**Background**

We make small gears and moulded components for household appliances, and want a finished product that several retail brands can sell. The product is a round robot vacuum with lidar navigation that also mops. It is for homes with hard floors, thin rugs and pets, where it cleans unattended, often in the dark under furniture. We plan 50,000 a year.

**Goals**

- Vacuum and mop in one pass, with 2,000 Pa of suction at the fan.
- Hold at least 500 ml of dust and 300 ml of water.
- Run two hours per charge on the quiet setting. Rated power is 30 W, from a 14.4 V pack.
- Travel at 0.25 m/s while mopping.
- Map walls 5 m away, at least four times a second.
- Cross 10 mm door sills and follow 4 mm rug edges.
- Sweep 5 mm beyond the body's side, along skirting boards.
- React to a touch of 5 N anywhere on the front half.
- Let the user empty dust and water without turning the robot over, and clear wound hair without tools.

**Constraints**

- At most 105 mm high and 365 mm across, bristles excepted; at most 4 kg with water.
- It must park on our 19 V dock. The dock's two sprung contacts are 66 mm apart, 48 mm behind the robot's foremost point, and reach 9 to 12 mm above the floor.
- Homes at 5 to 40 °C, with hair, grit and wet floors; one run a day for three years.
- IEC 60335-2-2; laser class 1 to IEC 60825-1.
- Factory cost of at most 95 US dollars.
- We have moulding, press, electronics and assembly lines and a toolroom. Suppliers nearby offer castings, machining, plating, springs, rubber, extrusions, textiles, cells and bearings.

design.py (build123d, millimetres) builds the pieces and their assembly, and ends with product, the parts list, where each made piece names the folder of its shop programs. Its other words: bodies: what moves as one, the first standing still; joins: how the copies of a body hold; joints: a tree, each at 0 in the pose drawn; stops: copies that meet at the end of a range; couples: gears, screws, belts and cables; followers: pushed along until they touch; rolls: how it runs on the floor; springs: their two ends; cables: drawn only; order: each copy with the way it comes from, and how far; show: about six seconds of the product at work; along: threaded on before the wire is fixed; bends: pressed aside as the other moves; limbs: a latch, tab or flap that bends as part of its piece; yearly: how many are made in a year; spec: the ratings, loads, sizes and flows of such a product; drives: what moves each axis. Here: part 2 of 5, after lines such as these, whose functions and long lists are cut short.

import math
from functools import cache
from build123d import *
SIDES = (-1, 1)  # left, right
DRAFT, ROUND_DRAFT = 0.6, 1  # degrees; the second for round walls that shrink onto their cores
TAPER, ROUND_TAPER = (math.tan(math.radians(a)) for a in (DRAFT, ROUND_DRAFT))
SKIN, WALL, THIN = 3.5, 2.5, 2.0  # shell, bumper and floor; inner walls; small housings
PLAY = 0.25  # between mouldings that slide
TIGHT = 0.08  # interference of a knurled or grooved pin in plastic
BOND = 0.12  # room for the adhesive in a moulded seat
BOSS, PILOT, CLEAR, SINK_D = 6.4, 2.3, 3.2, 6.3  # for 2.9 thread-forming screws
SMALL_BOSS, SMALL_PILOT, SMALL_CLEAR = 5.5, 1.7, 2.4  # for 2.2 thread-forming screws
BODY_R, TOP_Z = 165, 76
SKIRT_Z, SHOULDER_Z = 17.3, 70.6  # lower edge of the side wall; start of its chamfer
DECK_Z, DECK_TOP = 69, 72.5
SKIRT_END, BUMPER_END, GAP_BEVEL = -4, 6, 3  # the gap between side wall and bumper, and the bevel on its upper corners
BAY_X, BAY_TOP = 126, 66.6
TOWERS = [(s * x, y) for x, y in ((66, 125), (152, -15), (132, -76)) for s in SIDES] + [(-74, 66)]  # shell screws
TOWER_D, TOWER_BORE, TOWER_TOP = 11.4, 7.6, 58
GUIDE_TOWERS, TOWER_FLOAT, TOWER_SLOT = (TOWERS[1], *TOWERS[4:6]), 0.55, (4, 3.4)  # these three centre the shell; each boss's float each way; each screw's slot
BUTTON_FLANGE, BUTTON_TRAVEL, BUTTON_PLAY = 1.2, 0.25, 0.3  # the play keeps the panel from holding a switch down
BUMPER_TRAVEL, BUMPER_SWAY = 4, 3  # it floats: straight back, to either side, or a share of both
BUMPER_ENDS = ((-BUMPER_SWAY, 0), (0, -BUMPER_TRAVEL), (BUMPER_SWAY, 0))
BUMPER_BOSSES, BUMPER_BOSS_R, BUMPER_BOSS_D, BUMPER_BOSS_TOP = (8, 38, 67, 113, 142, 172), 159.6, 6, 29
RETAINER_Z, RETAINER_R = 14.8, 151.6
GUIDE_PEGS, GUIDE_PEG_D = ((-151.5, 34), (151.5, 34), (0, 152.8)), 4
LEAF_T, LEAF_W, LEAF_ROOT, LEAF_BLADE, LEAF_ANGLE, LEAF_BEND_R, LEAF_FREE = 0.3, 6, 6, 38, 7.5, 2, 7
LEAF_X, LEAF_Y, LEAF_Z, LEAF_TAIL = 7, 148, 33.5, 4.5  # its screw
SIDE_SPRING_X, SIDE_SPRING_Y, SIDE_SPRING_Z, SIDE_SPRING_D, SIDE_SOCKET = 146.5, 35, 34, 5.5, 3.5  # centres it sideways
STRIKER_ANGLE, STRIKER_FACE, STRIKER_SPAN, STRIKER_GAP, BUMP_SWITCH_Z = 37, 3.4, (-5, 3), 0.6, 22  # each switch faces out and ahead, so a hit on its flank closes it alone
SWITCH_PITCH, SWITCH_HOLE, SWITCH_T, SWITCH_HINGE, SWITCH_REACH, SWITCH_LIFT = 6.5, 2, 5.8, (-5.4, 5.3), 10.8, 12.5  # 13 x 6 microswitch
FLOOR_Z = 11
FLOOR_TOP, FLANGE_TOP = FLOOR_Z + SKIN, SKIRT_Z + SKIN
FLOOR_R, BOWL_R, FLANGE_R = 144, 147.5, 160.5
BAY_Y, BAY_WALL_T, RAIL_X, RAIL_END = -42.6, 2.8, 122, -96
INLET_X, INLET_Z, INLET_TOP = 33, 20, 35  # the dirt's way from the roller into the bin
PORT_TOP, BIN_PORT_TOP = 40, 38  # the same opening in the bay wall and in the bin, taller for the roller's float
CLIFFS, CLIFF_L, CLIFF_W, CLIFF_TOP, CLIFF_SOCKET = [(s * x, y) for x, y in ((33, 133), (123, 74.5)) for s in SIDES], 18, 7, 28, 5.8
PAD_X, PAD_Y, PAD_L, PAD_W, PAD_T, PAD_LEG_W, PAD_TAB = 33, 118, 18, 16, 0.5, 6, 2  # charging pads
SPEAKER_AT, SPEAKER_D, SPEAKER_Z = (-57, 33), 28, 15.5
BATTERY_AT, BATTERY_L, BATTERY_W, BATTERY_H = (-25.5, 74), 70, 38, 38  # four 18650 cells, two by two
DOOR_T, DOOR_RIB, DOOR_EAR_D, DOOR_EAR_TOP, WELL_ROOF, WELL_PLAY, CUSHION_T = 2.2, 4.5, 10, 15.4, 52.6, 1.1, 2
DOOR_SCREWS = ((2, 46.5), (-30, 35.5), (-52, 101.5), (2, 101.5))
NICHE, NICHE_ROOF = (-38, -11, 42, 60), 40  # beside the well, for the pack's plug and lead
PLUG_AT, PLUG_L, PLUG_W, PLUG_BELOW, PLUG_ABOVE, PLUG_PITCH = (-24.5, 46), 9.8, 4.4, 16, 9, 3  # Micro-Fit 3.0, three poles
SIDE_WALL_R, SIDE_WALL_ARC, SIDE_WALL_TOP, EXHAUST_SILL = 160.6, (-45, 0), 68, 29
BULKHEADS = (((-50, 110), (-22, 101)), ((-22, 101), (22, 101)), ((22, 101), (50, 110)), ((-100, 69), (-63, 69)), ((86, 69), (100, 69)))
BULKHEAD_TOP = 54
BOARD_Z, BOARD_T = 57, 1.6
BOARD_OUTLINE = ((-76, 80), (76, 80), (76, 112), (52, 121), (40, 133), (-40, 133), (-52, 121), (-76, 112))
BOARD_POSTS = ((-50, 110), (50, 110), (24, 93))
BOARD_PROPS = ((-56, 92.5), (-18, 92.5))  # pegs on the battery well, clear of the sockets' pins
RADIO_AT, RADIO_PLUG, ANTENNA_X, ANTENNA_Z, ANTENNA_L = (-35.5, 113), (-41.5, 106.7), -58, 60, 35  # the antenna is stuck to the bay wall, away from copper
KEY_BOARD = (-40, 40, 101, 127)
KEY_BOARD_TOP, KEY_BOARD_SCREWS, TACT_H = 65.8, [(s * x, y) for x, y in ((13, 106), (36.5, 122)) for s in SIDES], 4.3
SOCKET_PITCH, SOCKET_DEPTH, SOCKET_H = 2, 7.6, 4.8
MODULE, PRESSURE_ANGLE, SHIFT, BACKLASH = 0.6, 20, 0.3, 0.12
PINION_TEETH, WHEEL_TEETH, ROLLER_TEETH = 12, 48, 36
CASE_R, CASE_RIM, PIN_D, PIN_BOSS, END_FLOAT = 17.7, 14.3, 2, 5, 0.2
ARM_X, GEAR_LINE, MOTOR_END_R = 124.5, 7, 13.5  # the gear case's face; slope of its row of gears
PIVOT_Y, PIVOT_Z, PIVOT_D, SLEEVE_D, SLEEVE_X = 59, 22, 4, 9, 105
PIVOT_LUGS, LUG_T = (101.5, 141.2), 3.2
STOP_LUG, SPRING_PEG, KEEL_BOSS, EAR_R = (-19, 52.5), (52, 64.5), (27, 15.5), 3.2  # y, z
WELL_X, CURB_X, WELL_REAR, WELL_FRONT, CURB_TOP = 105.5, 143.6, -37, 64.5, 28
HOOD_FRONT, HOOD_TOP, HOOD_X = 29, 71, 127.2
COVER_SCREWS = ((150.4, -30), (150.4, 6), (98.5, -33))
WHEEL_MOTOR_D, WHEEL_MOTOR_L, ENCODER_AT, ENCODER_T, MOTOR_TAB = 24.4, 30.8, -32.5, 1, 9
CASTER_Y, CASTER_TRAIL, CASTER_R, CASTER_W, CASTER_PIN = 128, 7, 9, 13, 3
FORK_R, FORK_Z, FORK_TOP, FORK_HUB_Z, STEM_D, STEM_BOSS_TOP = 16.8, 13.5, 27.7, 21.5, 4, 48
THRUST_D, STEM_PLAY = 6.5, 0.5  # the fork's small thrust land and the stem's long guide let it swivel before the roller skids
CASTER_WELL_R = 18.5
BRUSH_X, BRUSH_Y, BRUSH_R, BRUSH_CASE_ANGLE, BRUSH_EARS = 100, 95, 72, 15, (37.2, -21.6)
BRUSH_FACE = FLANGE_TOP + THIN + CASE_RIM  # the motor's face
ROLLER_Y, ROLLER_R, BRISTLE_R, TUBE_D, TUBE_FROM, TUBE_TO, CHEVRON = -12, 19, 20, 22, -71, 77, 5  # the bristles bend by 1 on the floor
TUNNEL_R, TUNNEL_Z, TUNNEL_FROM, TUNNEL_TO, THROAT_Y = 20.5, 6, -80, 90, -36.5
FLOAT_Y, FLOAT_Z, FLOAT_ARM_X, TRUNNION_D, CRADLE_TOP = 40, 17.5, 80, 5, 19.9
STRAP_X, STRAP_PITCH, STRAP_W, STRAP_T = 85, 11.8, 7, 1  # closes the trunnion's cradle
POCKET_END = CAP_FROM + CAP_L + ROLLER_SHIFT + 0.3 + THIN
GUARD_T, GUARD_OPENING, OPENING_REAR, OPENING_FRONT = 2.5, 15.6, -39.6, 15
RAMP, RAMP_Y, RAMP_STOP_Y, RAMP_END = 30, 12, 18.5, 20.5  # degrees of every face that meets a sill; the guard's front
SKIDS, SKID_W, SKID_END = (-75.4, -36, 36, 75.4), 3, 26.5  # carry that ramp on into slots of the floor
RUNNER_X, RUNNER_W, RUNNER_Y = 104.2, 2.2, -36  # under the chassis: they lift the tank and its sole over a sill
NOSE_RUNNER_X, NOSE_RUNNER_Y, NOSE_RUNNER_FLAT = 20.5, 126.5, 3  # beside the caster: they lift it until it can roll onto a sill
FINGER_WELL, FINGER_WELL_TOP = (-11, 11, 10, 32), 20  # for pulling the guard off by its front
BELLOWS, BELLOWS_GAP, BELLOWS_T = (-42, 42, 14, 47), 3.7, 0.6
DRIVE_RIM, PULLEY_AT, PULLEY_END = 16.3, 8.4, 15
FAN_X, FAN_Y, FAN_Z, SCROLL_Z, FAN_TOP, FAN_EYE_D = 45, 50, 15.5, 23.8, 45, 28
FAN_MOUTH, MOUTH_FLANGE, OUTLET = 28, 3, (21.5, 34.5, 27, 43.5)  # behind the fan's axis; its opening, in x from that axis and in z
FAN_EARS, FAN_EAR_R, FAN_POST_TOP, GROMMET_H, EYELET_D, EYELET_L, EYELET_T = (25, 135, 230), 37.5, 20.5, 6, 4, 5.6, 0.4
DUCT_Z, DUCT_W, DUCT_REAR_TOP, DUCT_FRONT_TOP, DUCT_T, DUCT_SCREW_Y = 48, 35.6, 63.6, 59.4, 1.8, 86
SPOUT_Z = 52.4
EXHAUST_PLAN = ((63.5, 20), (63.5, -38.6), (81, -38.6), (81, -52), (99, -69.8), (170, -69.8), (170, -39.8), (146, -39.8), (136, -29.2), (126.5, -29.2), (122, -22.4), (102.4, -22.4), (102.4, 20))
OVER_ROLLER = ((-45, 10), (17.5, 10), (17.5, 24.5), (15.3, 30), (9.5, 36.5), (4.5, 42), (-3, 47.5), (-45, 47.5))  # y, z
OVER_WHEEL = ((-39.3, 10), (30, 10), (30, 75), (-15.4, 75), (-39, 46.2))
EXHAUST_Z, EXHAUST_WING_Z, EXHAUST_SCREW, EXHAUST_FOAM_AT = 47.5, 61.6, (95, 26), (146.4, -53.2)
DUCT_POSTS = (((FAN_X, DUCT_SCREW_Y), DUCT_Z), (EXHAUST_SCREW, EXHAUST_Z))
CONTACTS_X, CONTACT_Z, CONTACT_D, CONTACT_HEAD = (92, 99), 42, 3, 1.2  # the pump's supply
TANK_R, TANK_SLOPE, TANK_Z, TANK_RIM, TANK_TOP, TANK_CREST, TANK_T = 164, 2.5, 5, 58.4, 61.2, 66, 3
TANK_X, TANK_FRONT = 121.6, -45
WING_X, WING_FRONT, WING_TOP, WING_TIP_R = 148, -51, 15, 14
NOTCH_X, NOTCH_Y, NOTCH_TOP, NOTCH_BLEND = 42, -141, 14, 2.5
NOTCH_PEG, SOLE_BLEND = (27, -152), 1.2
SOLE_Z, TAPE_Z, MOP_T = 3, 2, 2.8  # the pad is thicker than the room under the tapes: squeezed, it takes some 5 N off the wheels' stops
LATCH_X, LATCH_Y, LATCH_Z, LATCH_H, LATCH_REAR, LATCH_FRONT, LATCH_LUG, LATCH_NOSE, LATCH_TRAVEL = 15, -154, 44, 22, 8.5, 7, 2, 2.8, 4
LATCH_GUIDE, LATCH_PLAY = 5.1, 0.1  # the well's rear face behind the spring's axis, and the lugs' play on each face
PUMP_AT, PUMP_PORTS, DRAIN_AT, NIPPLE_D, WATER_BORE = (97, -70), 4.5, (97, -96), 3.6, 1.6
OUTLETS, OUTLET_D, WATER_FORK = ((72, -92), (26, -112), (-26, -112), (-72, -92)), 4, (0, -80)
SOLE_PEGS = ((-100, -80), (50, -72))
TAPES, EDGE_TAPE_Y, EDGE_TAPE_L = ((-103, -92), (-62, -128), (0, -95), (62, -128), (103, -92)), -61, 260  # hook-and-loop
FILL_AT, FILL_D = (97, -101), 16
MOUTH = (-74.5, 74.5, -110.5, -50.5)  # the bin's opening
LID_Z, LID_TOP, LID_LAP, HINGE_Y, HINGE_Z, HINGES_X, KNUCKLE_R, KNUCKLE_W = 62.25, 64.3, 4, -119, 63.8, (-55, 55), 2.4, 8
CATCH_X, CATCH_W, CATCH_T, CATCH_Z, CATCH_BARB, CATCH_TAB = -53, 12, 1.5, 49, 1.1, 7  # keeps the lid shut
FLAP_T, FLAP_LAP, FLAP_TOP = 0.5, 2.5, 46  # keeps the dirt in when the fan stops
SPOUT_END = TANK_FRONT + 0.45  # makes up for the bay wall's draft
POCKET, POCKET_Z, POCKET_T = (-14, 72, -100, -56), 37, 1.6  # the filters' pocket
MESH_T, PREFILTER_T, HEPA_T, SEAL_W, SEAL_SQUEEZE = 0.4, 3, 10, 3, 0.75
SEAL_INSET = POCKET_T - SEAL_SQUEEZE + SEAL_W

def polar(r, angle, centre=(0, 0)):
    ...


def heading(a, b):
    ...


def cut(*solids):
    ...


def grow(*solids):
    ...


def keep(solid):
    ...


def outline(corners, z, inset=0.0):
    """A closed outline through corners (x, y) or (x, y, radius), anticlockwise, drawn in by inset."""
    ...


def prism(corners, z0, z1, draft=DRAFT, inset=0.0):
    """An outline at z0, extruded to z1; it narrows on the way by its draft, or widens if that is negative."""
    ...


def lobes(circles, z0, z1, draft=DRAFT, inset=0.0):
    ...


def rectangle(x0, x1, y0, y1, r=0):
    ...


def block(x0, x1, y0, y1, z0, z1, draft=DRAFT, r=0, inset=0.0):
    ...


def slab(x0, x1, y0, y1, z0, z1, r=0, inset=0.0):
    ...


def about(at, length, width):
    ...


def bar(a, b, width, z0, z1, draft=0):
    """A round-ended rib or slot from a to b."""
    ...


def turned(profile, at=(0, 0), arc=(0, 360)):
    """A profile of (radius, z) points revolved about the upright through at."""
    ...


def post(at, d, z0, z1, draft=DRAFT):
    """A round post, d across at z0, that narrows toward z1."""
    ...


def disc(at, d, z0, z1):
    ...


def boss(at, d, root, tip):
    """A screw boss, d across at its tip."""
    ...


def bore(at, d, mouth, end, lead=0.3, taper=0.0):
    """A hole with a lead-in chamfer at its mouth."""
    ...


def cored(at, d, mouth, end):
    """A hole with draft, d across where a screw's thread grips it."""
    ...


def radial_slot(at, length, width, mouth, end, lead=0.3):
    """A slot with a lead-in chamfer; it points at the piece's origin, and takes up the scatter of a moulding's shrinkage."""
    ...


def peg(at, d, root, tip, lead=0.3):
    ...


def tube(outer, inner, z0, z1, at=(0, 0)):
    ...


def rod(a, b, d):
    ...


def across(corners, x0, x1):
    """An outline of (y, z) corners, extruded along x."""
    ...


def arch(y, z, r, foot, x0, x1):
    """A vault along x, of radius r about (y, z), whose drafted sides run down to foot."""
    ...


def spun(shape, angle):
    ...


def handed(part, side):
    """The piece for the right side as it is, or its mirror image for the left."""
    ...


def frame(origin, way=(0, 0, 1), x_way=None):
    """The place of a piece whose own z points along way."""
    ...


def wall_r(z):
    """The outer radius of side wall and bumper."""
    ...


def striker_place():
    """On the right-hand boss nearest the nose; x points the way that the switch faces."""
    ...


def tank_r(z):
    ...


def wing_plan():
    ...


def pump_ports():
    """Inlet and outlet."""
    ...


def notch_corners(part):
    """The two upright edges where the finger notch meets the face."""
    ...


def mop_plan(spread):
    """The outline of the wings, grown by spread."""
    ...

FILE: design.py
@cache
def make_mop_sole():
    inlet, outlet = pump_ports()
    channels = [(inlet, DRAIN_AT), (outlet, (0, outlet[1])), ((0, outlet[1]), WATER_FORK)]
    for a, b in (OUTLETS[:2], OUTLETS[2:]):  # forked twice, so that the way to every outlet is equally long
        channels += [(a, b), (WATER_FORK, ((a[0] + b[0]) / 2, (a[1] + b[1]) / 2))]
    ramp = [(WING_FRONT - 2.4, SOLE_Z), (WING_FRONT, SOLE_Z), (WING_FRONT, SOLE_Z + 2.4 * math.tan(math.radians(RAMP)))]
    with BuildPart() as rim:
        add(disc((0, 0), 2 * tank_r(TANK_Z), SOLE_Z, TANK_Z))
        fillet(rim.edges().filter_by(GeomType.CIRCLE).sort_by(Axis.Z)[0], SOLE_BLEND)
    with BuildPart() as sole:
        add(prism(wing_plan(), SOLE_Z, TANK_Z, 0) & disc((0, 0), 2 * tank_r(TANK_Z), SOLE_Z, TANK_Z))
        cut(slab(-NOTCH_X, NOTCH_X, -BODY_R - 5, NOTCH_Y, SOLE_Z, TANK_Z, 3), across(ramp, -BODY_R, BODY_R))
        fillet(notch_corners(sole), NOTCH_BLEND)
        keep(rim.part)
        for a, b in channels:  # closed by the tank's floor
            cut(bar(a, b, 2.6, TANK_Z - 0.9, TANK_Z))
        cut(*[disc(at, 7, TANK_Z - 0.9, TANK_Z) for at in (DRAIN_AT, *OUTLETS)], *[disc(at, OUTLET_D, SOLE_Z, TANK_Z) for at in OUTLETS])
        grow(*[peg(at, 3, TANK_Z, TANK_Z + 1) for at in SOLE_PEGS])
    return sole.part


@cache
def make_mop_pad():
    with BuildPart() as pad:
        extrude(mop_plan(-3), MOP_T, dir=(0, 0, 1))
    return pad.part


@cache
def make_pad_binding():
    with BuildPart() as binding:
        extrude(mop_plan(1.5) - mop_plan(-3), SOLE_Z - 0.2, dir=(0, 0, 1))
        fillet(binding.faces().sort_by(Axis.Z)[-1].outer_wire().edges(), 1.2)
    return binding.part


@cache
def make_mop_tape():
    with BuildPart() as tape:
        add(slab(-20, 20, -6, 6, TAPE_Z, SOLE_Z, 3))
    return tape.part


@cache
def make_edge_tape():
    """Holds the pad's leading edge from wing to wing."""
    with BuildPart() as tape:
        add(slab(*about((0, 0), EDGE_TAPE_L, 12), TAPE_Z, SOLE_Z, 3))
    return tape.part


@cache
def make_water_outlet():
    """Its bead lies in the sole's channel."""
    r, z = OUTLET_D / 2 + 0.2, TANK_Z - 0.9
    with BuildPart() as outlet:
        add(turned([(0.65, TAPE_Z), (3.5, TAPE_Z), (3.5, SOLE_Z), (r, SOLE_Z), (r, z), (r + 0.2, z + 0.15), (r - 0.2, z + 0.45), (0.65, z + 0.45)]))
    return outlet.part


@cache
def make_fill_plug():
    """A hollow bung whose bead catches under the tank's top; z = 0 is that top's face. Its small hole lets air in."""
    r, z = FILL_D / 2 + 0.25, TANK_RIM - TANK_TOP
    with BuildPart() as plug:
        add(turned([(0.65, 1.6), (0.65, 0), (r - 1.8, 0), (r - 1.8, z - 2), (r - 0.6, z - 2), (r + 0.3, z - 0.5), (r, z), (r, 0), (r + 2.4, 0), (r + 2.4, 1.6)]))
        add(slab(-4, 4, r, r + 8, 0, 1.6, 2))  # pull tab
    return plug.part


@cache
def make_latch():
    """Lies on its back: y is up in the product, z points to the rear, and the spring's axis is y."""
    nose, high, lean = LATCH_REAR - 1.9, TANK_RIM - LATCH_Z, (TANK_RIM - LATCH_Z) * TAPER
    rear = LATCH_GUIDE - LATCH_PLAY
    with BuildPart() as latch:
        grow(block(-LATCH_X, LATCH_X, 0, LATCH_H, 0, LATCH_REAR), block(-LATCH_X, LATCH_X, 0, LATCH_H, 0, -LATCH_FRONT))
        for s in SIDES:
            lug = across([(0, -LATCH_FRONT), (high, -LATCH_FRONT - lean), (high, rear + lean), (0, rear)], -2 * LATCH_X, 2 * LATCH_X)
            grow(*[lug & block(s * (LATCH_X - 0.5), s * (LATCH_X + LATCH_LUG), 0, high, 0, z) for z in (LATCH_REAR, -LATCH_REAR)])
        add(across([(LATCH_H - 1, 0), (LATCH_H, 0), (LATCH_H + LATCH_NOSE, nose - 1.1), (LATCH_H + LATCH_NOSE, nose), (LATCH_H - 1, nose)], -9, 9))
        add(rod((0, -4, 0), (0, 1, 0), 4.4))
        cut(block(THIN - LATCH_X, LATCH_X - THIN, THIN, LATCH_H - THIN, LATCH_REAR, THIN - LATCH_FRONT, r=1.5))  # for the thumb
    return latch.part


def coil(outer, wire, length):
    with BuildPart() as spring:
        add(tube(outer, outer - 2 * wire, 0, length))
    return spring.part


LATCH_SPRING = dict(outer=6.4, wire=0.6, length=LATCH_Z - NOTCH_TOP - TANK_T)


@cache
def make_latch_spring():
    return coil(**LATCH_SPRING)


def spout(inset, y1, z0, z1, draft):
    return block(FAN_X - DUCT_W / 2 + inset, FAN_X + DUCT_W / 2 - inset, POCKET[3] - 5, y1, z0, z1, draft)


def catch_window(foot):
    return block(CATCH_X - CATCH_W / 2, CATCH_X + CATCH_W / 2, TANK_FRONT - 1.3, TANK_FRONT + 0.25, LID_TOP, foot, 0)


@cache
def make_bin_lid():
    face = TANK_FRONT + 0.25
    barb, tab = TANK_FRONT - CATCH_BARB, CATCH_Z - CATCH_TAB  # a square hook; a finger lifts the tab below it
    hook = [(face + CATCH_T, LID_TOP), (face, LID_TOP), (face, LID_Z), (TANK_FRONT + 0.1, CATCH_Z - 0.1), (barb, CATCH_Z - 0.1), (barb, CATCH_Z - 0.7), (face + 0.1, CATCH_Z - 3.5), (face + 0.2, tab), (face + CATCH_T - 0.25, tab), (face + CATCH_T, LID_Z)]
    toe, crest = POCKET[2] - 2, HINGE_Z + KNUCKLE_R - 0.2
    arm = [(HINGE_Y, LID_Z), (toe, LID_Z), (toe, LID_TOP), (MOUTH[2], crest), (HINGE_Y, crest)]
    with BuildPart() as lid:
        add(slab(*MOUTH, LID_Z, LID_TOP, 2, -LID_LAP))
        grow(block(*POCKET, LID_Z, POCKET_Z, r=3), spout(0, SPOUT_END, LID_TOP, SPOUT_Z - POCKET_T, DRAFT))
        add(slab(CATCH_X - CATCH_W / 2 - 4, CATCH_X + CATCH_W / 2 + 4, MOUTH[3], face + CATCH_T, LID_Z, LID_TOP))
        cut(catch_window(LID_Z))
        add(across(hook, CATCH_X - CATCH_W, CATCH_X + CATCH_W) & block(*about((CATCH_X, face), CATCH_W, CATCH_W), LID_Z, tab))
        for x in HINGES_X:
            grow(rod((x - KNUCKLE_W / 2, HINGE_Y, HINGE_Z), (x + KNUCKLE_W / 2, HINGE_Y, HINGE_Z), 2 * KNUCKLE_R), across(arm, x - KNUCKLE_W / 2, x + KNUCKLE_W / 2))
            cut(rod((x - KNUCKLE_W, HINGE_Y, HINGE_Z), (x + KNUCKLE_W, HINGE_Y, HINGE_Z), PIN_D - TIGHT / 2))
        cut(block(*POCKET, LID_TOP, POCKET_Z + POCKET_T, r=3, inset=POCKET_T), spout(POCKET_T, TANK_FRONT + 1, LID_TOP, SPOUT_Z, DRAFT))
        with BuildSketch(Plane.XY.offset(POCKET_Z)):
            with Locations(((POCKET[0] + POCKET[1]) / 2, (POCKET[2] + POCKET[3]) / 2)):
                with GridLocations(19.5, 18.5, 4, 2):
                    RectangleRounded(17, 16, 1.5)
        extrude(amount=POCKET_T, mode=Mode.SUBTRACT)
    return lid.part


@cache
def make_filter_cover():
    with BuildPart() as cover:
        grow(slab(*POCKET, LID_TOP, LID_TOP + 1.8, 3, -1), spout(-1, SPOUT_END, LID_TOP, LID_TOP + 1.8, 0))
        add(slab(*POCKET, LID_TOP - PREFILTER_T, LID_TOP, 3, SEAL_INSET) - slab(*POCKET, LID_TOP - PREFILTER_T, LID_TOP, 3, SEAL_INSET + 1.3))  # the lip that backs its seal
        grow(*[block(x - 0.75, x + 0.75, POCKET[2] + 4, POCKET[3] - 4, LID_TOP, POCKET_Z + POCKET_T + MESH_T + PREFILTER_T + HEPA_T) for x in (POCKET[0] + 9, POCKET[1] - 9)])  # hold the filter down
    return cover.part


def filter_plan(inset=POCKET_T + 0.3):
    return Face(outline(rectangle(*POCKET, 3), 0, inset))


@cache
def make_filter_mesh():
    with BuildPart() as mesh:
        extrude(filter_plan(), MESH_T)
    return mesh.part


@cache
def make_prefilter():
    with BuildPart() as foam:
        extrude(filter_plan(SEAL_INSET), PREFILTER_T)
    return foam.part


@cache
def make_filter_seal():
    """Wider than the pocket: one keeps the air from passing the filter by, one seals and holds the cover."""
    with BuildPart() as seal:
        extrude(filter_plan(SEAL_INSET - SEAL_W) - filter_plan(SEAL_INSET), PREFILTER_T)
    return seal.part


@cache
def make_inlet_flap():
    """Lies flat: y is the product's z. Its top strip is stuck to the bin's wall, and suction bends the rest inward."""
    with BuildPart() as flap:
        add(slab(-INLET_X - FLAP_LAP, INLET_X + FLAP_LAP, INLET_Z - FLAP_LAP, FLAP_TOP, 0, FLAP_T, 2))
    return flap.part


@cache
def make_hepa_filter():
    pleats, x0, x1 = 12, POCKET[0] + 3, POCKET[1] - 3
    fold = [(x0 + (x1 - x0) * k / (2 * pleats), 0.2 + (HEPA_T - 1.8) * (k % 2)) for k in range(2 * pleats + 1)]
    with BuildPart() as hepa:
        extrude(filter_plan(), HEPA_T)
        cut(slab(*POCKET, 0, HEPA_T, 0, SEAL_INSET + 1.2))
        add(Plane.XZ * prism(fold + [(x, z + 1.4) for x, z in fold[::-1]], -POCKET[3] + 3, -POCKET[2] - 3, 0))
    return hepa.part


LID_GASKET_T = 1.5


@cache
def make_lid_gasket():
    """Soft open-cell polyurethane, 4 kPa at a third's squeeze: 3 N on the catch."""
    with BuildPart() as gasket:
        add(slab(*MOUTH, 0, LID_GASKET_T, 2, -LID_LAP))
        cut(slab(*MOUTH, 0, LID_GASKET_T, 2), spout(0, 0, 0, LID_GASKET_T, 0))
    return gasket.part


@cache
def make_pump():
    """Stands on its two ports; z is the product's."""
    ports = [(0, s * PUMP_PORTS) for s in SIDES]
    with BuildPart() as pump:
        grow(slab(-7, 7, -8.5, 8.5, 20.5, 36, 3), disc((0, 0), 12, 36, TANK_RIM), *[peg(at, NIPPLE_D, 20.5, 15) for at in ports])
        grow(*[slab(s * 2.5, s * 3.5, 4, 8, 49, 50) for s in SIDES])  # terminals
        cut(*[disc(at, WATER_BORE, 15, 24) for at in ports], bar(*ports, 4, 23, 27))
    return pump.part


@cache
def make_pump_tube():
    with BuildPart() as hose:
        add(tube(5, 3, TANK_Z + TANK_T + 0.8, 20))
    return hose.part


CONTACT_PROFILE = [(0, -5), (CONTACT_D / 2 - 0.3, -5), (CONTACT_D / 2, -4.5), (CONTACT_D / 2, 0), (2.8, 0), (2.8, CONTACT_HEAD - 0.3), (2.5, CONTACT_HEAD), (0, CONTACT_HEAD)]


@cache
def make_tank_contact():
    with BuildPart() as rivet:
        add(turned(CONTACT_PROFILE))
    return rivet.part


@cache
def make_spring_contact():
    """z = 0 is the bay wall's face; drawn with its plunger pressed in by the tank."""
    with BuildPart() as contact:
        grow(disc((0, 0), 4, -5, 0), disc((0, 0), 5.5, 0, 0.5), peg((0, 0), 2, 0.5, bay_face(CONTACT_Z) - TANK_FRONT - CONTACT_HEAD), disc((0, 0), 1.2, -7, -5))
    return contact.part


# ================================================================ chassis: all of it
def bay_face(z):
    """y of the bay wall's rear face."""
    return BAY_Y + (z - SKIRT_Z) * TAPER

def bowl(inset=0.0):
    """The belly below the flange; with inset, the room inside it."""
    slope, z0, z1 = (BOWL_R - FLOOR_R) / (SKIRT_Z - FLOOR_Z), FLOOR_Z + inset, SKIRT_Z + inset
    r = lambda z: FLOOR_R + (z - FLOOR_Z) * slope - 0.9 * inset
    return turned([(0, z0), (r(z0), z0), (r(z1), z1), (0, z1)]) & block(-BODY_R, BODY_R, BAY_Y + min(inset, BAY_WALL_T), BODY_R, z1, z0)


def brush_place(s):
    """A side drive, seen from its motor: z points down, x toward the idler gears."""
    return frame((s * BRUSH_X, BRUSH_Y, BRUSH_FACE), (0, 0, -1), (*polar(1, 90 + s * (90 - BRUSH_CASE_ANGLE)), 0))


def in_plan(place, at):
    p = (place * Pos(at[0], at[1], 0)).position
    return p.X, p.Y


def fan_ears():
    return [polar(FAN_EAR_R, a, (FAN_X, FAN_Y)) for a in FAN_EARS]


def door_ear(at, width, z0, z1, draft=DRAFT):
    return bar(at, (at[0], BATTERY_AT[1]), width, z0, z1, draft)


def pad_slots(s):
    return [about((s * PAD_X + t * (PAD_L - PAD_T) / 2, PAD_Y), 1.6, PAD_LEG_W + 0.2) for t in SIDES]


def pivot_holes(s, reach=0.0):
    inner, outer = PIVOT_LUGS[0] - 1, PIVOT_LUGS[1] + LUG_T
    along = lambda x0, x1, d: rod((s * x0, PIVOT_Y, PIVOT_Z), (s * x1, PIVOT_Y, PIVOT_Z), d)
    return frame((0, PIVOT_Y, PIVOT_Z), (s, 0, 0)) * bore((0, 0), PIVOT_D - TIGHT, outer - 0.1, inner, 0.4) + along(outer - 0.1, BODY_R + reach, 6.4)


def side_socket(s, reach=0.0):
    return rod(*[(s * x, SIDE_SPRING_Y, SIDE_SPRING_Z) for x in (SIDE_SPRING_X, BODY_R + reach)], SIDE_SPRING_D + 0.3)


def bump_switch_place():
    """The right-hand one: x runs from the lever's hinge to its tip, and y toward the striker."""
    tip = polar(SWITCH_REACH, SWITCH_LIFT, SWITCH_HINGE)
    return striker_place() * Location((-STRIKER_FACE - STRIKER_GAP - tip[1], -1.7 - tip[0], 0), (0, 0, 90))


def bay_openings(y0, y1):
    duct = slab(FAN_X - DUCT_W / 2 - 0.15, FAN_X + DUCT_W / 2 + 0.15, y0, y1, DUCT_Z - 0.15, DUCT_REAR_TOP + 0.15)
    return [slab(-INLET_X, INLET_X, y0, y1, INLET_Z, PORT_TOP), duct, *[rod((x, y0, CONTACT_Z), (x, y1, CONTACT_Z), 4.05) for x in CONTACTS_X]]


def leaf_holes(reach=0.0):
    return [rod((s * LEAF_X, LEAF_Y - 7.5, LEAF_Z), (s * LEAF_X, LEAF_Y + 1 + reach, LEAF_Z), SMALL_PILOT) for s in SIDES]


def strap_screws():
    return [(s * STRAP_X, FLOAT_Y + t * STRAP_PITCH / 2) for s in SIDES for t in SIDES]


def finger_well():
    return block(*FINGER_WELL, FLOOR_Z, FINGER_WELL_TOP, r=3)


def runner(s):
    heel = FLOOR_Z - SOLE_Z
    side = [(BAY_Y + 0.5, SOLE_Z), (RUNNER_Y, SOLE_Z), (RUNNER_Y + heel / math.tan(math.radians(RAMP)), FLOOR_Z), (BAY_Y + 0.3, FLOOR_Z)]
    return across(side, -BODY_R, BODY_R) & block(*about((s * RUNNER_X, 0), RUNNER_W, BODY_R), FLOOR_Z, 0)


def nose_runner(s):
    """Ramped both ways, for the robot also backs over a sill."""
    flat = NOSE_RUNNER_FLAT / 2
    toe = flat + (FLOOR_Z - SOLE_Z) / math.tan(math.radians(RAMP))
    side = [(NOSE_RUNNER_Y + y, z) for y, z in ((-flat, SOLE_Z), (flat, SOLE_Z), (toe, FLOOR_Z), (-toe, FLOOR_Z))]
    return across(side, -BODY_R, BODY_R) & block(*about((s * NOSE_RUNNER_X, NOSE_RUNNER_Y), RUNNER_W, BODY_R), FLOOR_Z, 0)


def screw_posts():
    """Place, top and diameter of the posts that take a 2.9 screw from above."""
    posts = [(at, BOARD_Z, 7) for at in BOARD_POSTS] + [(at, top, 7) for at, top in DUCT_POSTS] + [(at, FAN_POST_TOP, 7) for at in fan_ears()]
    for s in SIDES:
        posts += [((s * x, y), CURB_TOP, BOSS) for x, y in COVER_SCREWS] + [(in_plan(brush_place(s), (x, 0)), BRUSH_FACE - THIN, BOSS) for x in BRUSH_EARS]
    return posts + [(at, CRADLE_TOP, BOSS) for at in strap_screws()]


def tower_socket(at):
    """Takes a boss of the shell: a guide tower holds it across its slot, the others leave it free all round."""
    room, mouth = BOSS + 2 * TOWER_FLOAT, TOWER_TOP + 1
    return radial_slot(at, room, BOSS + 0.3, mouth, TOWER_TOP) if at in GUIDE_TOWERS else bore(at, room, mouth, TOWER_TOP)


def side_wall(top):
    """Behind the shell's wall, with the rib that ties it to the rear tower and the rail."""
    lean, y = (top - SKIRT_Z) * TAPER, TOWERS[-2][1]
    wall = turned([(SIDE_WALL_R - SKIN, SKIRT_Z), (SIDE_WALL_R, SKIRT_Z), (SIDE_WALL_R - lean, top), (SIDE_WALL_R - SKIN + lean, top)], arc=SIDE_WALL_ARC)
    ends = block(RAIL_X + 3.6, BODY_R, RAIL_END + 6, SKIRT_END - 8, SKIRT_Z, top)
    return (wall & ends) + bar((RAIL_X + 1.6, y), (math.sqrt((SIDE_WALL_R - THIN) ** 2 - y * y), y), WALL, SKIRT_Z, min(top, TOWER_TOP - 4), DRAFT)


@cache
def make_chassis():
    far, root, bay_front = BODY_R + 5, FLOOR_Z + 1, BAY_Y + BAY_WALL_T
    well = about(BATTERY_AT, BATTERY_L + 2 * WELL_PLAY, BATTERY_W + 2 * WELL_PLAY)
    caster, well_top = (0, CASTER_Y), WELL_ROOF + THIN
    with BuildPart() as chassis:
        # floor and flange
        grow(disc((0, -BUMPER_TRAVEL), 2 * FLANGE_R, SKIRT_Z, FLANGE_TOP) & slab(-far, far, SKIRT_END - 1, far, 0, TOP_Z), disc((0, 0), 2 * (BODY_R - SKIN - PLAY), SKIRT_Z, FLANGE_TOP) & slab(-far, far, -far, SKIRT_END - 1, 0, TOP_Z))
        cut(*[slab(-far, far, SKIRT_END + 4, far, 0, TOP_Z) - disc((s * BUMPER_SWAY, 0), 2 * FLANGE_R + 1.2, 0, TOP_Z) for s in SIDES])
        cut(slab(-RAIL_X, RAIL_X, -far, BAY_Y, 0, TOP_Z), slab(-BAY_X - 0.5, BAY_X + 0.5, -far, RAIL_END, 0, TOP_Z))
        for a in BUMPER_BOSSES:  # the way in for the bumper's bosses, and room for their float
            r = BUMPER_BOSS_D / 2 + (3.4 if a in BUMPER_BOSSES[2:4] else 0.5)
            cut(bar(polar(BUMPER_BOSS_R, a, (0, 30)), polar(BUMPER_BOSS_R, a), 2 * r - 0.2, 0, TOP_Z), lobes([(*polar(BUMPER_BOSS_R, a, end), r) for end in BUMPER_ENDS], 0, TOP_Z, 0))
        add(bowl())
        cut(bowl(SKIN))
        # everything that stands on the floor
        parts = [block(-RAIL_X - 2.8, RAIL_X + 2.8, BAY_Y, bay_front, SKIRT_Z, DECK_Z - 0.3)]
        parts += [post(at, TOWER_D, root, TOWER_TOP + 1) for at in TOWERS] + [boss(at, d, root, top) for at, top, d in screw_posts()]
        parts += [block(*well, root, well_top, r=2, inset=-3), post(caster, 2 * (CASTER_WELL_R + THIN), root, FORK_TOP + 0.1 + WALL), boss(caster, 8.4, FORK_TOP, STEM_BOSS_TOP)]
        parts += [post(at, 4, WELL_ROOF + 1, BOARD_Z) for at in BOARD_PROPS] + [block(*about(at, CLIFF_L, CLIFF_W), root, CLIFF_TOP, r=0.4, inset=-THIN) for at in CLIFFS]
        parts += [door_ear(at, DOOR_EAR_D + 4.4, root, DOOR_EAR_TOP + THIN) for at in DOOR_SCREWS] + [boss(at, BOSS, DOOR_EAR_TOP, DOOR_EAR_TOP + 11) for at in DOOR_SCREWS]
        parts += [block(*NICHE, root, NICHE_ROOF + THIN, r=2, inset=-WALL), post(SPEAKER_AT, SPEAKER_D + 4, root, SPEAKER_Z + 3)]
        for s in SIDES:
            parts += [block(s * RAIL_X, s * (RAIL_X + 2.8), RAIL_END, BAY_Y + 1, SKIRT_Z, TANK_RIM - 0.1)]  # the rail that carries the cassette
            parts += [block(s * (WELL_X - WALL), s * WELL_X, BAY_Y + 1, HOOD_FRONT, root, CURB_TOP), block(s * CURB_X, s * (CURB_X + WALL), BAY_Y + 0.5, PIVOT_Y - 4, root, CURB_TOP)]
            parts += [block(s * RAIL_X, s * (CURB_X + 1), BAY_Y + 0.1, bay_front, SKIRT_Z, CURB_TOP)]
            parts += [block(s * x, s * (x + LUG_T), PIVOT_Y - 5, PIVOT_Y + 5, root, PIVOT_Z + 4.6) for x in PIVOT_LUGS]
            parts += [block(s * (FLOAT_ARM_X + 0.3), s * STRAP_X, FLOAT_Y - STRAP_PITCH / 2, FLOAT_Y + STRAP_PITCH / 2, root, CRADLE_TOP)]
            parts += [post(in_plan(brush_place(s), at), 5.6, root, FLANGE_TOP) for at in brush_axes()[1:3]]
            seat = [block(-6, 6, -1.4, 1.4, root, BUMP_SWITCH_Z), *[peg((t * SWITCH_PITCH / 2, 0), SWITCH_HOLE - 0.1, BUMP_SWITCH_Z, BUMP_SWITCH_Z + SWITCH_T) for t in SIDES]]
            parts += [handed(bump_switch_place() * part, s) for part in seat]
            parts += [block(s * (SIDE_SPRING_X - 1.9), s * (SIDE_SPRING_X + SIDE_SOCKET), SIDE_SPRING_Y - 4.8, SIDE_SPRING_Y + 4.8, root, SIDE_SPRING_Z + 4.6)]
            lean = (LEAF_Z - root) * TAPER
            parts += [block(*about((s * LEAF_X, LEAF_Y - 4.5), 4.4 + 2 * lean, 9 + 2 * lean), root, LEAF_Z + 3), block(*about((s * LEAF_X, LEAF_Y), 2.4, 3), root, LEAF_Z - LEAF_W / 2 - 0.1)]
            parts += [handed(side_wall(SIDE_WALL_TOP if s < 0 else EXHAUST_SILL), s)]  # the exhaust duct rests on the right one
        parts += [block(-SIDE_WALL_R + 8, -RAIL_X, BAY_Y - 0.4, bay_front - 0.1, SKIRT_Z, SIDE_WALL_TOP)]
        parts += [bar(a, b, SKIN, root, BULKHEAD_TOP, DRAFT) for a, b in BULKHEADS]
        parts += [block(*FINGER_WELL, root, FINGER_WELL_TOP + THIN, r=3, inset=-THIN) & block(-far, far, OPENING_FRONT + 0.2, far, root, TOP_Z)]
        grow(*parts)
        cut(slab(-far, far, -far, far, 0, SKIRT_Z) - bowl())
        grow(*[peg(at, GUIDE_PEG_D, SKIRT_Z, RETAINER_Z) for at in GUIDE_PEGS], *map(runner, SIDES), *map(nose_runner, SIDES))
        # wells, openings and holes
        holes = [block(*well, FLOOR_Z, WELL_ROOF, r=2), post(caster, 2 * CASTER_WELL_R, FLOOR_Z, FORK_TOP + 0.1), cored(caster, STEM_D + STEM_PLAY, FORK_TOP + 0.1, STEM_BOSS_TOP)]
        holes += [block(*NICHE, FLOOR_Z, NICHE_ROOF, r=2), slab(*about(PLUG_AT, PLUG_L + 0.2, PLUG_W + 0.2), NICHE_ROOF, NICHE_ROOF + THIN)]
        holes += [door_ear(at, DOOR_EAR_D + 0.4, FLOOR_Z, DOOR_EAR_TOP) for at in DOOR_SCREWS] + [cored(at, PILOT, DOOR_EAR_TOP, DOOR_EAR_TOP + 9) for at in DOOR_SCREWS]
        for at in TOWERS:
            holes += [post(at, TOWER_BORE, FLOOR_Z, TOWER_TOP - WALL), radial_slot(at, *TOWER_SLOT, TOWER_TOP - WALL, TOWER_TOP, 0), tower_socket(at)]
        for at, top, d in screw_posts():
            holes += [cored(at, PILOT, top, top - 9.5), post(at, d - 3, FLOOR_Z, top - 11.5)] if top > CURB_TOP else [cored(at, PILOT, top, FLOOR_Z)]
        holes += [block(*about(at, CLIFF_L, CLIFF_W), CLIFF_TOP, FLOOR_Z, r=0.4) for at in CLIFFS]
        holes += [disc(SPEAKER_AT, SPEAKER_D + 0.2, SPEAKER_Z, SPEAKER_Z + 3), disc(SPEAKER_AT, SPEAKER_D - 4, FLOOR_TOP, SPEAKER_Z)]
        holes += [disc(polar(r, 360 * k / n, SPEAKER_AT), 3, FLOOR_Z, FLOOR_TOP) for r, n in ((0, 1), (5, 6), (10, 12)) for k in range(n)]
        holes += [finger_well(), *[block(x - SKID_W / 2 - 0.5, x + SKID_W / 2 + 0.5, ROLLER_Y, SKID_END + 1, FLOOR_Z, FLOOR_TOP) for x in SKIDS]]
        left, right = TUNNEL_FROM - DRIVE_RIM - 5, POCKET_END + 0.5
        holes += [prism([(TUNNEL_FROM - 2, OPENING_REAR), (TUNNEL_TO + 2, OPENING_REAR), (TUNNEL_TO + 2, ROLLER_Y - 12), (right, ROLLER_Y - 12), (right, ROLLER_Y + 12), (TUNNEL_TO + 2, ROLLER_Y + 12),
                         (TUNNEL_TO + 2, OPENING_FRONT), (left, OPENING_FRONT), (left, ROLLER_Y - 16), (TUNNEL_FROM - 2, ROLLER_Y - 16)], FLOOR_Z, FLOOR_TOP)]
        for s in SIDES:
            x0, x1, step, lug = WELL_X + 0.1, CURB_X - 0.1, ARM_X - 0.3, PIVOT_LUGS[1] - 0.1  # the ledge at the rear stops the arm
            plan = [(x0, WELL_REAR), (step, WELL_REAR), (step, STOP_LUG[0] - 1.5), (step + 13, STOP_LUG[0] - 1.5), (step + 13, WELL_REAR), (x1, WELL_REAR), (x1, PIVOT_Y - 8), (lug, PIVOT_Y - 8), (lug, WELL_FRONT), (step, WELL_FRONT), (step, -WELL_REAR), (x0, -WELL_REAR)]
            holes += [prism([(s * x, y) for x, y in plan[::s]], FLOOR_Z, FLANGE_TOP + 0.1, 0), pivot_holes(s), side_socket(s), disc((s * BRUSH_X, BRUSH_Y), 16.6, FLOOR_Z, FLANGE_TOP)]
            holes += [block(*about((s * (SIDE_SPRING_X + 0.4), SIDE_SPRING_Y), 2.4, 6), SKIRT_Z, SIDE_SPRING_Z - 5, r=0.5)]  # cores out the socket's foot
            holes += [slab(*slot, FLOOR_Z, FLOOR_TOP) for slot in pad_slots(s)] + [post(in_plan(brush_place(s), at), 2.6, FLANGE_TOP, FLOOR_TOP) for at in brush_axes()[1:3]]
            x0, x1 = sorted((s * FLOAT_ARM_X, s * (FLOAT_ARM_X + 8)))
            holes += [arch(FLOAT_Y, -FLOAT_Z - 0.1, TRUNNION_D / 2 + 0.15, -CRADLE_TOP - 1, x0, x1).mirror(Plane.XY)]
        holes += [block(EXHAUST_PLAN[2][0] - 0.4, far, BAY_Y - 1, bay_front + 1, EXHAUST_WING_Z, DECK_Z, -DRAFT)]  # the exhaust duct lies in this notch
        cut(*holes, *bay_openings(BAY_Y - 1, bay_front + 0.2), *leaf_holes())
    return chassis.part


@cache
def make_battery_door():
    well, top = about(BATTERY_AT, BATTERY_L + 2 * WELL_PLAY, BATTERY_W + 2 * WELL_PLAY), FLOOR_Z + DOOR_T
    with BuildPart() as door:
        grow(*[slab(*plan, FLOOR_Z, top, 2, PLAY) for plan in (well, NICHE)], *[door_ear(at, DOOR_EAR_D, FLOOR_Z, top, 0) for at in DOOR_SCREWS])
        grow(*[post(at, DOOR_EAR_D - 0.2, top, DOOR_EAR_TOP) for at in DOOR_SCREWS])
        grow(*[block(*about((BATTERY_AT[0], BATTERY_AT[1] + s * (BATTERY_W / 2 - 0.1)), BATTERY_L - 4, 1.5), top, top + DOOR_RIB) for s in SIDES])  # ribs under the pack's round edges
        cut(*[disc(at, 6.2, FLOOR_Z, FLOOR_Z + WALL) for at in DOOR_SCREWS], *[disc(at, CLEAR, FLOOR_Z, DOOR_EAR_TOP) for at in DOOR_SCREWS])
    return door.part


@cache
def make_battery():
    with BuildPart() as pack:
        add(across(rectangle(-BATTERY_W / 2, BATTERY_W / 2, 0, BATTERY_H, 9), -BATTERY_L / 2, BATTERY_L / 2))
    return pack.part


@cache
def make_battery_plug():
    """The socket, with the pack's plug in it; z = 0 is the underside of the roof in which its two ears snap."""
    x, y = PLUG_L / 2, PLUG_W / 2
    with BuildPart() as pair:
        grow(slab(-x, x, -y, y, -PLUG_BELOW, PLUG_ABOVE), slab(-x - 3, x + 3, -y, y, -1.2, 0), slab(-1.5, 1.5, y, y + 2, 2 - PLUG_BELOW, -4))
        for s in SIDES:
            ear = [(x, THIN), (x + 0.6, THIN), (x, THIN + 2.5)]
            add(Plane.XZ * prism([(s * u, z) for u, z in ear[::s]], -1.5, 1.5, 0))
    return pair.part


@cache
def make_battery_cushion():
    with BuildPart() as cushion:
        add(slab(-30, 30, -7, 7, 0, CUSHION_T, 1))
    return cushion.part


PAD_BEND_R = 0.5
PAD_LEG = SKIN + math.pi / 2 * (PAD_BEND_R + PAD_T / 2) + PAD_TAB - PAD_BEND_R  # before its tab is bent over


def pad_bend(x, z, start):
    section = [(r, s * PAD_LEG_W / 2) for r, s in ((PAD_BEND_R, -1), (PAD_BEND_R + PAD_T, -1), (PAD_BEND_R + PAD_T, 1), (PAD_BEND_R, 1))]
    return Plane.XZ * turned(section, (x, z), (start, start + 90))


@cache
def charging_pad(fitted):
    """The face lies under z = 0, the floor's underside. Once fitted, the legs' tabs are bent over the floor."""
    x, w, knee = PAD_L / 2 - PAD_T - PAD_BEND_R, PAD_LEG_W / 2, SKIN - PAD_BEND_R
    with BuildPart() as pad:
        add(slab(-x, x, -PAD_W / 2, PAD_W / 2, -PAD_T, 0, 1))
        for s in SIDES:
            grow(pad_bend(s * x, PAD_BEND_R, 225 + 45 * s), slab(s * (PAD_L / 2 - PAD_T), s * PAD_L / 2, -w, w, PAD_BEND_R, knee if fitted else PAD_LEG))
            if fitted:
                grow(pad_bend(s * x, knee, 45 - 45 * s), slab(s * x, s * (x - PAD_TAB), -w, w, SKIN, SKIN + PAD_T))
    return pad.part


def make_charging_pad():
    return charging_pad(True)


@cache
def make_cliff_sensor():
    """z = 0 is the top of its pocket."""
    with BuildPart() as sensor:
        grow(block(*about((0, 0), CLIFF_L - 2 * BOND, CLIFF_W - 2 * BOND), 0, -9, r=0.4), slab(*about((0, 0), CLIFF_L + 2, CLIFF_W + 2), 0, 1.5, 1), *[peg((s * 4.5, 0), 5, -9, -10.4, 0.8) for s in SIDES])
        add(slab(-3, 3, -1.5, 1.5, 1.5, CLIFF_SOCKET))  # JST SH socket, plugged from above
    return sensor.part


@cache
def make_speaker():
    with BuildPart() as speaker:  # faces -z
        add(turned([(0, 1.6), (4.8, 2), (SPEAKER_D / 2 - 2, 0.6), (SPEAKER_D / 2 - 2, 0), (SPEAKER_D / 2, 0), (SPEAKER_D / 2, 1.1), (11.7, 1.1), (11.4, 3.1), (6.75, 3.1), (6.75, 5), (0, 5)]))
        add(slab(-2.6, 2.6, 7.2, 10.6, 3.1, 3.8))  # solder tags
    return speaker.part


@cache
def make_switch_case():
    with BuildPart() as case:
        add(slab(-6.4, 6.4, -1.5, 5, 0, SWITCH_T, 0.4))
        cut(*[disc((s * SWITCH_PITCH / 2, 0), SWITCH_HOLE, 0, SWITCH_T) for s in SIDES], disc(SWITCH_HINGE, 1.3, 1.2, SWITCH_T - 1.2))
        grow(*[slab(x - 0.25, x + 0.25, -5, -1.5, 2.3, 3.5) for x in (-5.08, 0, 5.08)])
    return case.part


@cache
def make_switch_lever():
    with BuildPart() as lever:
        with Locations(Location((*SWITCH_HINGE, SWITCH_T / 2), (0, 0, SWITCH_LIFT))):
            Cylinder(0.6, 3.2)
            Box(SWITCH_REACH, 0.3, 3.2, align=(Align.MIN, Align.CENTER, Align.CENTER))
    return lever.part


# ================================================================ boards
@cache
def make_main_board():
    with BuildPart() as board:
        with BuildSketch():
            Polygon(*BOARD_OUTLINE, align=None)
            with Locations(*BOARD_POSTS):
                Circle(CLEAR / 2, mode=Mode.SUBTRACT)
        extrude(amount=BOARD_T)
    return board.part


@cache
def make_button_board():
    with BuildPart() as board:
        add(slab(*KEY_BOARD, 0, BOARD_T))
        cut(*[disc(at, SMALL_CLEAR, 0, BOARD_T) for at in KEY_BOARD_SCREWS])
    return board.part


ENCODER_D, ENCODER_HOLE, TAB_HOLE, ENCODER_SOCKET, ENCODER_SOCKET_H = 24, 4, 1.8, 8.4, 4.3


@cache
def make_encoder_board():
    with BuildPart() as board:
        with BuildSketch():
            Circle(ENCODER_D / 2)
            Circle(ENCODER_HOLE / 2, mode=Mode.SUBTRACT)
            with Locations(*[(s * MOTOR_TAB, 0) for s in SIDES]):
                Circle(TAB_HOLE / 2, mode=Mode.SUBTRACT)
        extrude(amount=ENCODER_T)
    return board.part


def connector(pins):
    """JST PH side-entry socket with its keyed plug in it; the lead leaves along +x."""
    w = SOCKET_PITCH * pins / 2
    with BuildPart() as pair:
        grow(slab(-SOCKET_DEPTH, 0, -w - 0.95, w + 0.95, 0, SOCKET_H), slab(0, 2.4, -w - 0.4, w + 0.4, 0.6, SOCKET_H - 0.6), slab(0, 1.2, -1, 1, SOCKET_H - 0.6, SOCKET_H))
        cut(*[slab(1, 2.4, y - 0.7, y + 0.7, 1.6, 3.2) for y in (SOCKET_PITCH * (k - (pins - 1) / 2) for k in range(pins))])
    return pair.part


@cache
def make_connector_2():
    return connector(2)


@cache
def make_connector_3():
    return connector(3)


@cache
def make_connector_4():
    return connector(4)


@cache
def make_connector_5():
    return connector(5)


@cache
def make_connector_6():
    return connector(6)


@cache
def make_connector_7():
    return connector(7)


@cache
def make_connector_8():
    return connector(8)


@cache
def make_antenna():
    with BuildPart() as foil:
        add(slab(*about((0, 0), ANTENNA_L, 8), 0, 0.3, 1))
    return foil.part


@cache
def make_tact_switch():
    with BuildPart() as body:
        grow(slab(-3, 3, -3, 3, 0, 3.5), *[slab(-4.5, 4.5, y - 0.35, y + 0.35, 0, 0.3) for y in (-2.25, 2.25)])
        cut(disc((0, 0), 3.7, 2.7 - BUTTON_TRAVEL, 3.5))
    return body.part


@cache
def make_tact_plunger():
    with BuildPart() as plunger:
        add(peg((0, 0), 3.5, 2.7, TACT_H, 0.15))
    return plunger.part


# ================================================================ fan and duct
def scroll(inset, z0, z1):
    """The blower's spiral, which grows clockwise and ends in a mouth toward -y."""
    spiral = [(*polar(24 + k - inset, 325 - 45 * k), z0) for k in range(8)]
    end = [spiral[-1], (OUTLET[1] + 1.5 - inset, -FAN_MOUTH + 1, z0), (OUTLET[0] - 1.5 + inset, -FAN_MOUTH + 1, z0), spiral[0]]
    return Solid.extrude(Face(Wire([Edge.make_spline(spiral), *Wire.make_polygon(end, close=False).edges()])), (0, 0, z1 - z0))


def fan_outlet(y0, y1, margin=0.0):
    """About the fan's axis."""
    return slab(OUTLET[0] - margin, OUTLET[1] + margin, y0, y1, OUTLET[2] - margin, OUTLET[3] + margin)


@cache
def make_fan_housing():
    ears, ear_z = [polar(FAN_EAR_R, a) for a in FAN_EARS], FAN_POST_TOP + THIN
    with BuildPart() as housing:
        grow(scroll(0, SCROLL_Z, FAN_TOP), disc((0, 0), 36, FAN_Z, SCROLL_Z), *[bar(at, (at[0] * 0.68, at[1] * 0.68), 9, ear_z, ear_z + THIN) for at in ears], fan_outlet(-FAN_MOUTH, 1.5 - FAN_MOUTH, MOUTH_FLANGE))
        cut(scroll(1.5, SCROLL_Z + 1.4, FAN_TOP - 1.5), fan_outlet(-FAN_MOUTH, 1.5 - FAN_MOUTH), disc((0, 0), FAN_EYE_D, FAN_TOP - 2, FAN_TOP))
        cut(*[disc(at, 5.5, ear_z, ear_z + THIN) for at in ears], disc((0, 0), 3.1, FAN_Z + 2, FAN_Z + 10))
    return housing.part


@cache
def make_fan_impeller():
    low, high = FAN_Z + 10.2, FAN_TOP - 2.2
    with BuildPart() as impeller:
        add(turned([(0, FAN_Z + 2.1), (1.5, FAN_Z + 2.1), (1.5, low), (22, low), (22, low + 1), (11, low + 2), (7, low + 9), (0, low + 10)]))
        grow(*[spun(bar((12, -2), (20.6, 5.5), 1, low + 0.5, high - 0.5), a) for a in range(0, 360, 40)], tube(44, FAN_EYE_D, high - 1, high))
    return impeller.part

@cache
def make_grommet():
    with BuildPart() as grommet:
        add(turned([(EYELET_D / 2, 0), (4, 0), (4, THIN), (2.8, THIN), (2.8, 2 * THIN), (4, 2 * THIN), (4, GROMMET_H), (EYELET_D / 2, GROMMET_H)]))
    return grommet.part


@cache
def make_eyelet():
    """The screw clamps it to the post, and its flange squeezes the grommet."""
    with BuildPart() as eyelet:
        grow(tube(EYELET_D, CLEAR, 0, EYELET_L), tube(8, CLEAR, EYELET_L, EYELET_L + EYELET_T))
    return eyelet.part


def duct_roof(drop):
    y0, y1 = BAY_Y - 30, DUCT_SCREW_Y + 20
    z = lambda y: DUCT_REAR_TOP - drop + (DUCT_FRONT_TOP - DUCT_REAR_TOP) * (y - BAY_Y) / (FAN_Y + DUCT_W / 2 - BAY_Y)
    return across([(y0, DUCT_Z), (y1, DUCT_Z), (y1, z(y1)), (y0, z(y0))], -DUCT_W, DUCT_W)


def duct_passage():
    """Tapers toward the fan, for the long core."""
    r, y0, y1 = DUCT_W / 2 - DUCT_T, BAY_Y - 30, DUCT_SCREW_Y
    floor = across([(y0, DUCT_Z), (y1, DUCT_Z), (y1, DUCT_Z + DUCT_T + (y1 - BAY_Y) * TAPER), (y0, DUCT_Z + DUCT_T + (y0 - BAY_Y) * TAPER)], -DUCT_W, DUCT_W)
    plan = lobes([(0, FAN_Y, r - (FAN_Y - BAY_Y) * TAPER), (0, y0, r + (BAY_Y - y0) * TAPER)], DUCT_Z, TOP_Z, 0)
    return (plan & duct_roof(DUCT_T)) - floor


@cache
def make_duct():
    r = DUCT_W / 2
    with BuildPart() as duct:
        add(bar((0, BAY_Y - r), (0, FAN_Y), DUCT_W, DUCT_Z, TOP_Z, DRAFT) & duct_roof(0))
        keep(slab(-DUCT_W, DUCT_W, bay_face(DUCT_REAR_TOP), DUCT_SCREW_Y, DUCT_Z, TOP_Z))
        add(bar((0, FAN_Y + r), (0, DUCT_SCREW_Y), 9, DUCT_Z, DUCT_Z + WALL))
        cut(duct_passage(), disc((0, FAN_Y), FAN_EYE_D - 1, DUCT_Z, DUCT_Z + 4), disc((0, DUCT_SCREW_Y), CLEAR, DUCT_Z, DUCT_Z + WALL))
    return duct.part


def exhaust_tray(inset):
    """The exhaust duct's body; with inset, the room inside it. Its floor is shaped by what lies under it."""
    far, hood_x, rail_x = BODY_R + 10, EXHAUST_PLAN[-1][0], BAY_X - 0.2
    hump = lambda x0, x1, y1, top: block(x0, x1, -far, y1, top + inset, 0, -DRAFT, inset=-inset)
    vault = lambda side, x0, x1: Plane.YZ * prism(side, 0, far, 0, -inset) & block(x0, x1, -far, far, TOP_Z, 0, -DRAFT, inset=-inset)
    under = [vault(OVER_ROLLER, 0, hood_x + 5), hump(EXHAUST_SCREW[0] - 4, hood_x + 5, far, EXHAUST_Z), vault(OVER_WHEEL, hood_x - 0.3, far),
             hump(hood_x - 0.3, rail_x, 0, EXHAUST_Z + 6.5), hump(0, rail_x + 0.2, BAY_Y + BAY_WALL_T + 0.1, EXHAUST_WING_Z), hump(hood_x, far, 0, EXHAUST_SILL)]
    return prism(EXHAUST_PLAN, DECK_Z, SCROLL_Z + 0.4 + inset, inset=inset) - under


def exhaust_inlet(reach=0.0):
    return Pos(FAN_X, 0, 0) * fan_outlet(EXHAUST_PLAN[0][1] - DUCT_T - 0.6, EXHAUST_PLAN[0][1] + reach)


def exhaust_shell():
    return post((0, 0), 2 * (wall_r(DECK_Z) - SKIN - 0.2), DECK_Z, SKIRT_Z)


@cache
def make_exhaust_duct():
    """An open tray, which the shell's deck closes."""
    with BuildPart() as duct:
        add(exhaust_tray(0) & exhaust_shell())
        add(bar(EXHAUST_SCREW, (EXHAUST_SCREW[0], EXHAUST_PLAN[0][1] - 3), 7.4, EXHAUST_Z, EXHAUST_Z + WALL))
        cut(exhaust_tray(DUCT_T), exhaust_inlet(), disc(EXHAUST_SCREW, CLEAR, EXHAUST_Z, EXHAUST_Z + WALL))
    return duct.part


GASKET_T, BAY_GASKET_T, OUTLET_GASKET_T, EXHAUST_T = 4, 3.8, 3, 4


@cache
def make_outlet_gasket():
    """Lies flat: y is the product's z."""
    with BuildPart() as gasket:
        add(slab(*OUTLET, 0, OUTLET_GASKET_T, 1, -MOUTH_FLANGE))
        cut(slab(*OUTLET, 0, OUTLET_GASKET_T, 1))
    return gasket.part


@cache
def make_fan_gasket():
    with BuildPart() as gasket:
        add(tube(FAN_EYE_D + 8, FAN_EYE_D, 0, GASKET_T))
    return gasket.part


@cache
def make_exhaust_foam():
    """Stands behind the grille; lies flat: y is the product's z."""
    with BuildPart() as foam:
        add(slab(-14, 14, EXHAUST_SILL + DUCT_T, DECK_Z, 0, EXHAUST_T, 1))
    return foam.part


@cache
def make_bay_gasket():
    """Soft open-cell polyurethane, 4 kPa at a third's squeeze: 5 N on the latch. Lies flat: y is the product's z."""
    x, y = DUCT_W / 2 - DUCT_T, 4
    with BuildPart() as gasket:
        add(prism([(-INLET_X - y, INLET_Z - y, 2), (INLET_X + y, INLET_Z - y, 2), (INLET_X + y, SPOUT_Z - y - 1, 2), (FAN_X + x + y, SPOUT_Z - y - 1, 2), (FAN_X + x + y, TANK_CREST + 0.5, 2),
                   (FAN_X - x - y, TANK_CREST + 0.5, 2), (FAN_X - x - y, PORT_TOP + y, 2), (-INLET_X - y, PORT_TOP + y, 2)], 0, BAY_GASKET_T, 0))
        cut(slab(-INLET_X, INLET_X, INLET_Z, PORT_TOP, 0, BAY_GASKET_T, 1), slab(FAN_X - x, FAN_X + x, SPOUT_Z, DUCT_REAR_TOP - DUCT_T, 0, BAY_GASKET_T, 1))
    return gasket.part


@cache
def make_throat_gasket():
    """A bellows of one fold; lies flat: y is the product's z. The rims of its two openings are bonded to bay wall and throat, and the fold rolls as the housing floats."""
    with BuildPart() as gasket:
        add(slab(*BELLOWS, 0, BELLOWS_GAP, 8))
        fillet(gasket.edges().filter_by(Plane.XY), 1.5)
        with BuildPart(mode=Mode.SUBTRACT) as fold:
            add(slab(*BELLOWS, BELLOWS_T, BELLOWS_GAP - BELLOWS_T, 8, BELLOWS_T))
            fillet(fold.edges().filter_by(Plane.XY), 1.5 - BELLOWS_T)
        cut(slab(-INLET_X, INLET_X, INLET_Z, PORT_TOP, 0, BELLOWS_T, 1), slab(-INLET_X, INLET_X, INLET_Z, INLET_TOP, BELLOWS_GAP - BELLOWS_T, BELLOWS_GAP, 1))
    return gasket.part


# ================================================================ gears
def spur(teeth, shift, z0, z1):
    """Involute teeth, the first on +x."""
    alpha, pitch = math.radians(PRESSURE_ANGLE), MODULE * teeth / 2
    base, tip, root = pitch * math.cos(alpha), pitch + MODULE * (0.92 + shift), pitch - MODULE * (1.25 - shift)
    involute = lambda a: math.tan(a) - a
    half = lambda r: math.degrees((MODULE * (math.pi / 2 + 2 * shift * math.tan(alpha)) - BACKLASH / 2) / (2 * pitch) + involute(alpha) - involute(math.acos(min(base / r, 1))))
    edges = []
    for k in range(teeth):
        on = lambda r, s, k=k: (*polar(r, 360 * k / teeth + s * half(r)), z0)
        edges += [Edge.make_three_point_arc(on(root, -1), on((root + tip) / 2, -1), on(tip, -1)), Edge.make_line(on(tip, -1), on(tip, 1)),
                  Edge.make_three_point_arc(on(tip, 1), on((root + tip) / 2, 1), on(root, 1)), Edge.make_line(on(root, 1), on(root, -1, k + 1))]
    return Solid.extrude(Face(Wire(edges)), (0, 0, z1 - z0))


def mesh_angle(pinion_at, wheel_at, wheel_angle, teeth=WHEEL_TEETH):
    """How a pinion stands when its teeth lie in the gaps of its wheel."""
    line = heading(pinion_at, wheel_at)
    return line - (wheel_angle - line - 180 - 180 / teeth) * teeth / PINION_TEETH


def train_angles(axes, output_angle):
    """The angles of motor pinion, two clusters and output gear."""
    angles = [output_angle]
    for k in (2, 1, 0):
        angles.insert(0, mesh_angle(axes[k], axes[k + 1], angles[0]) % 360)
    return angles
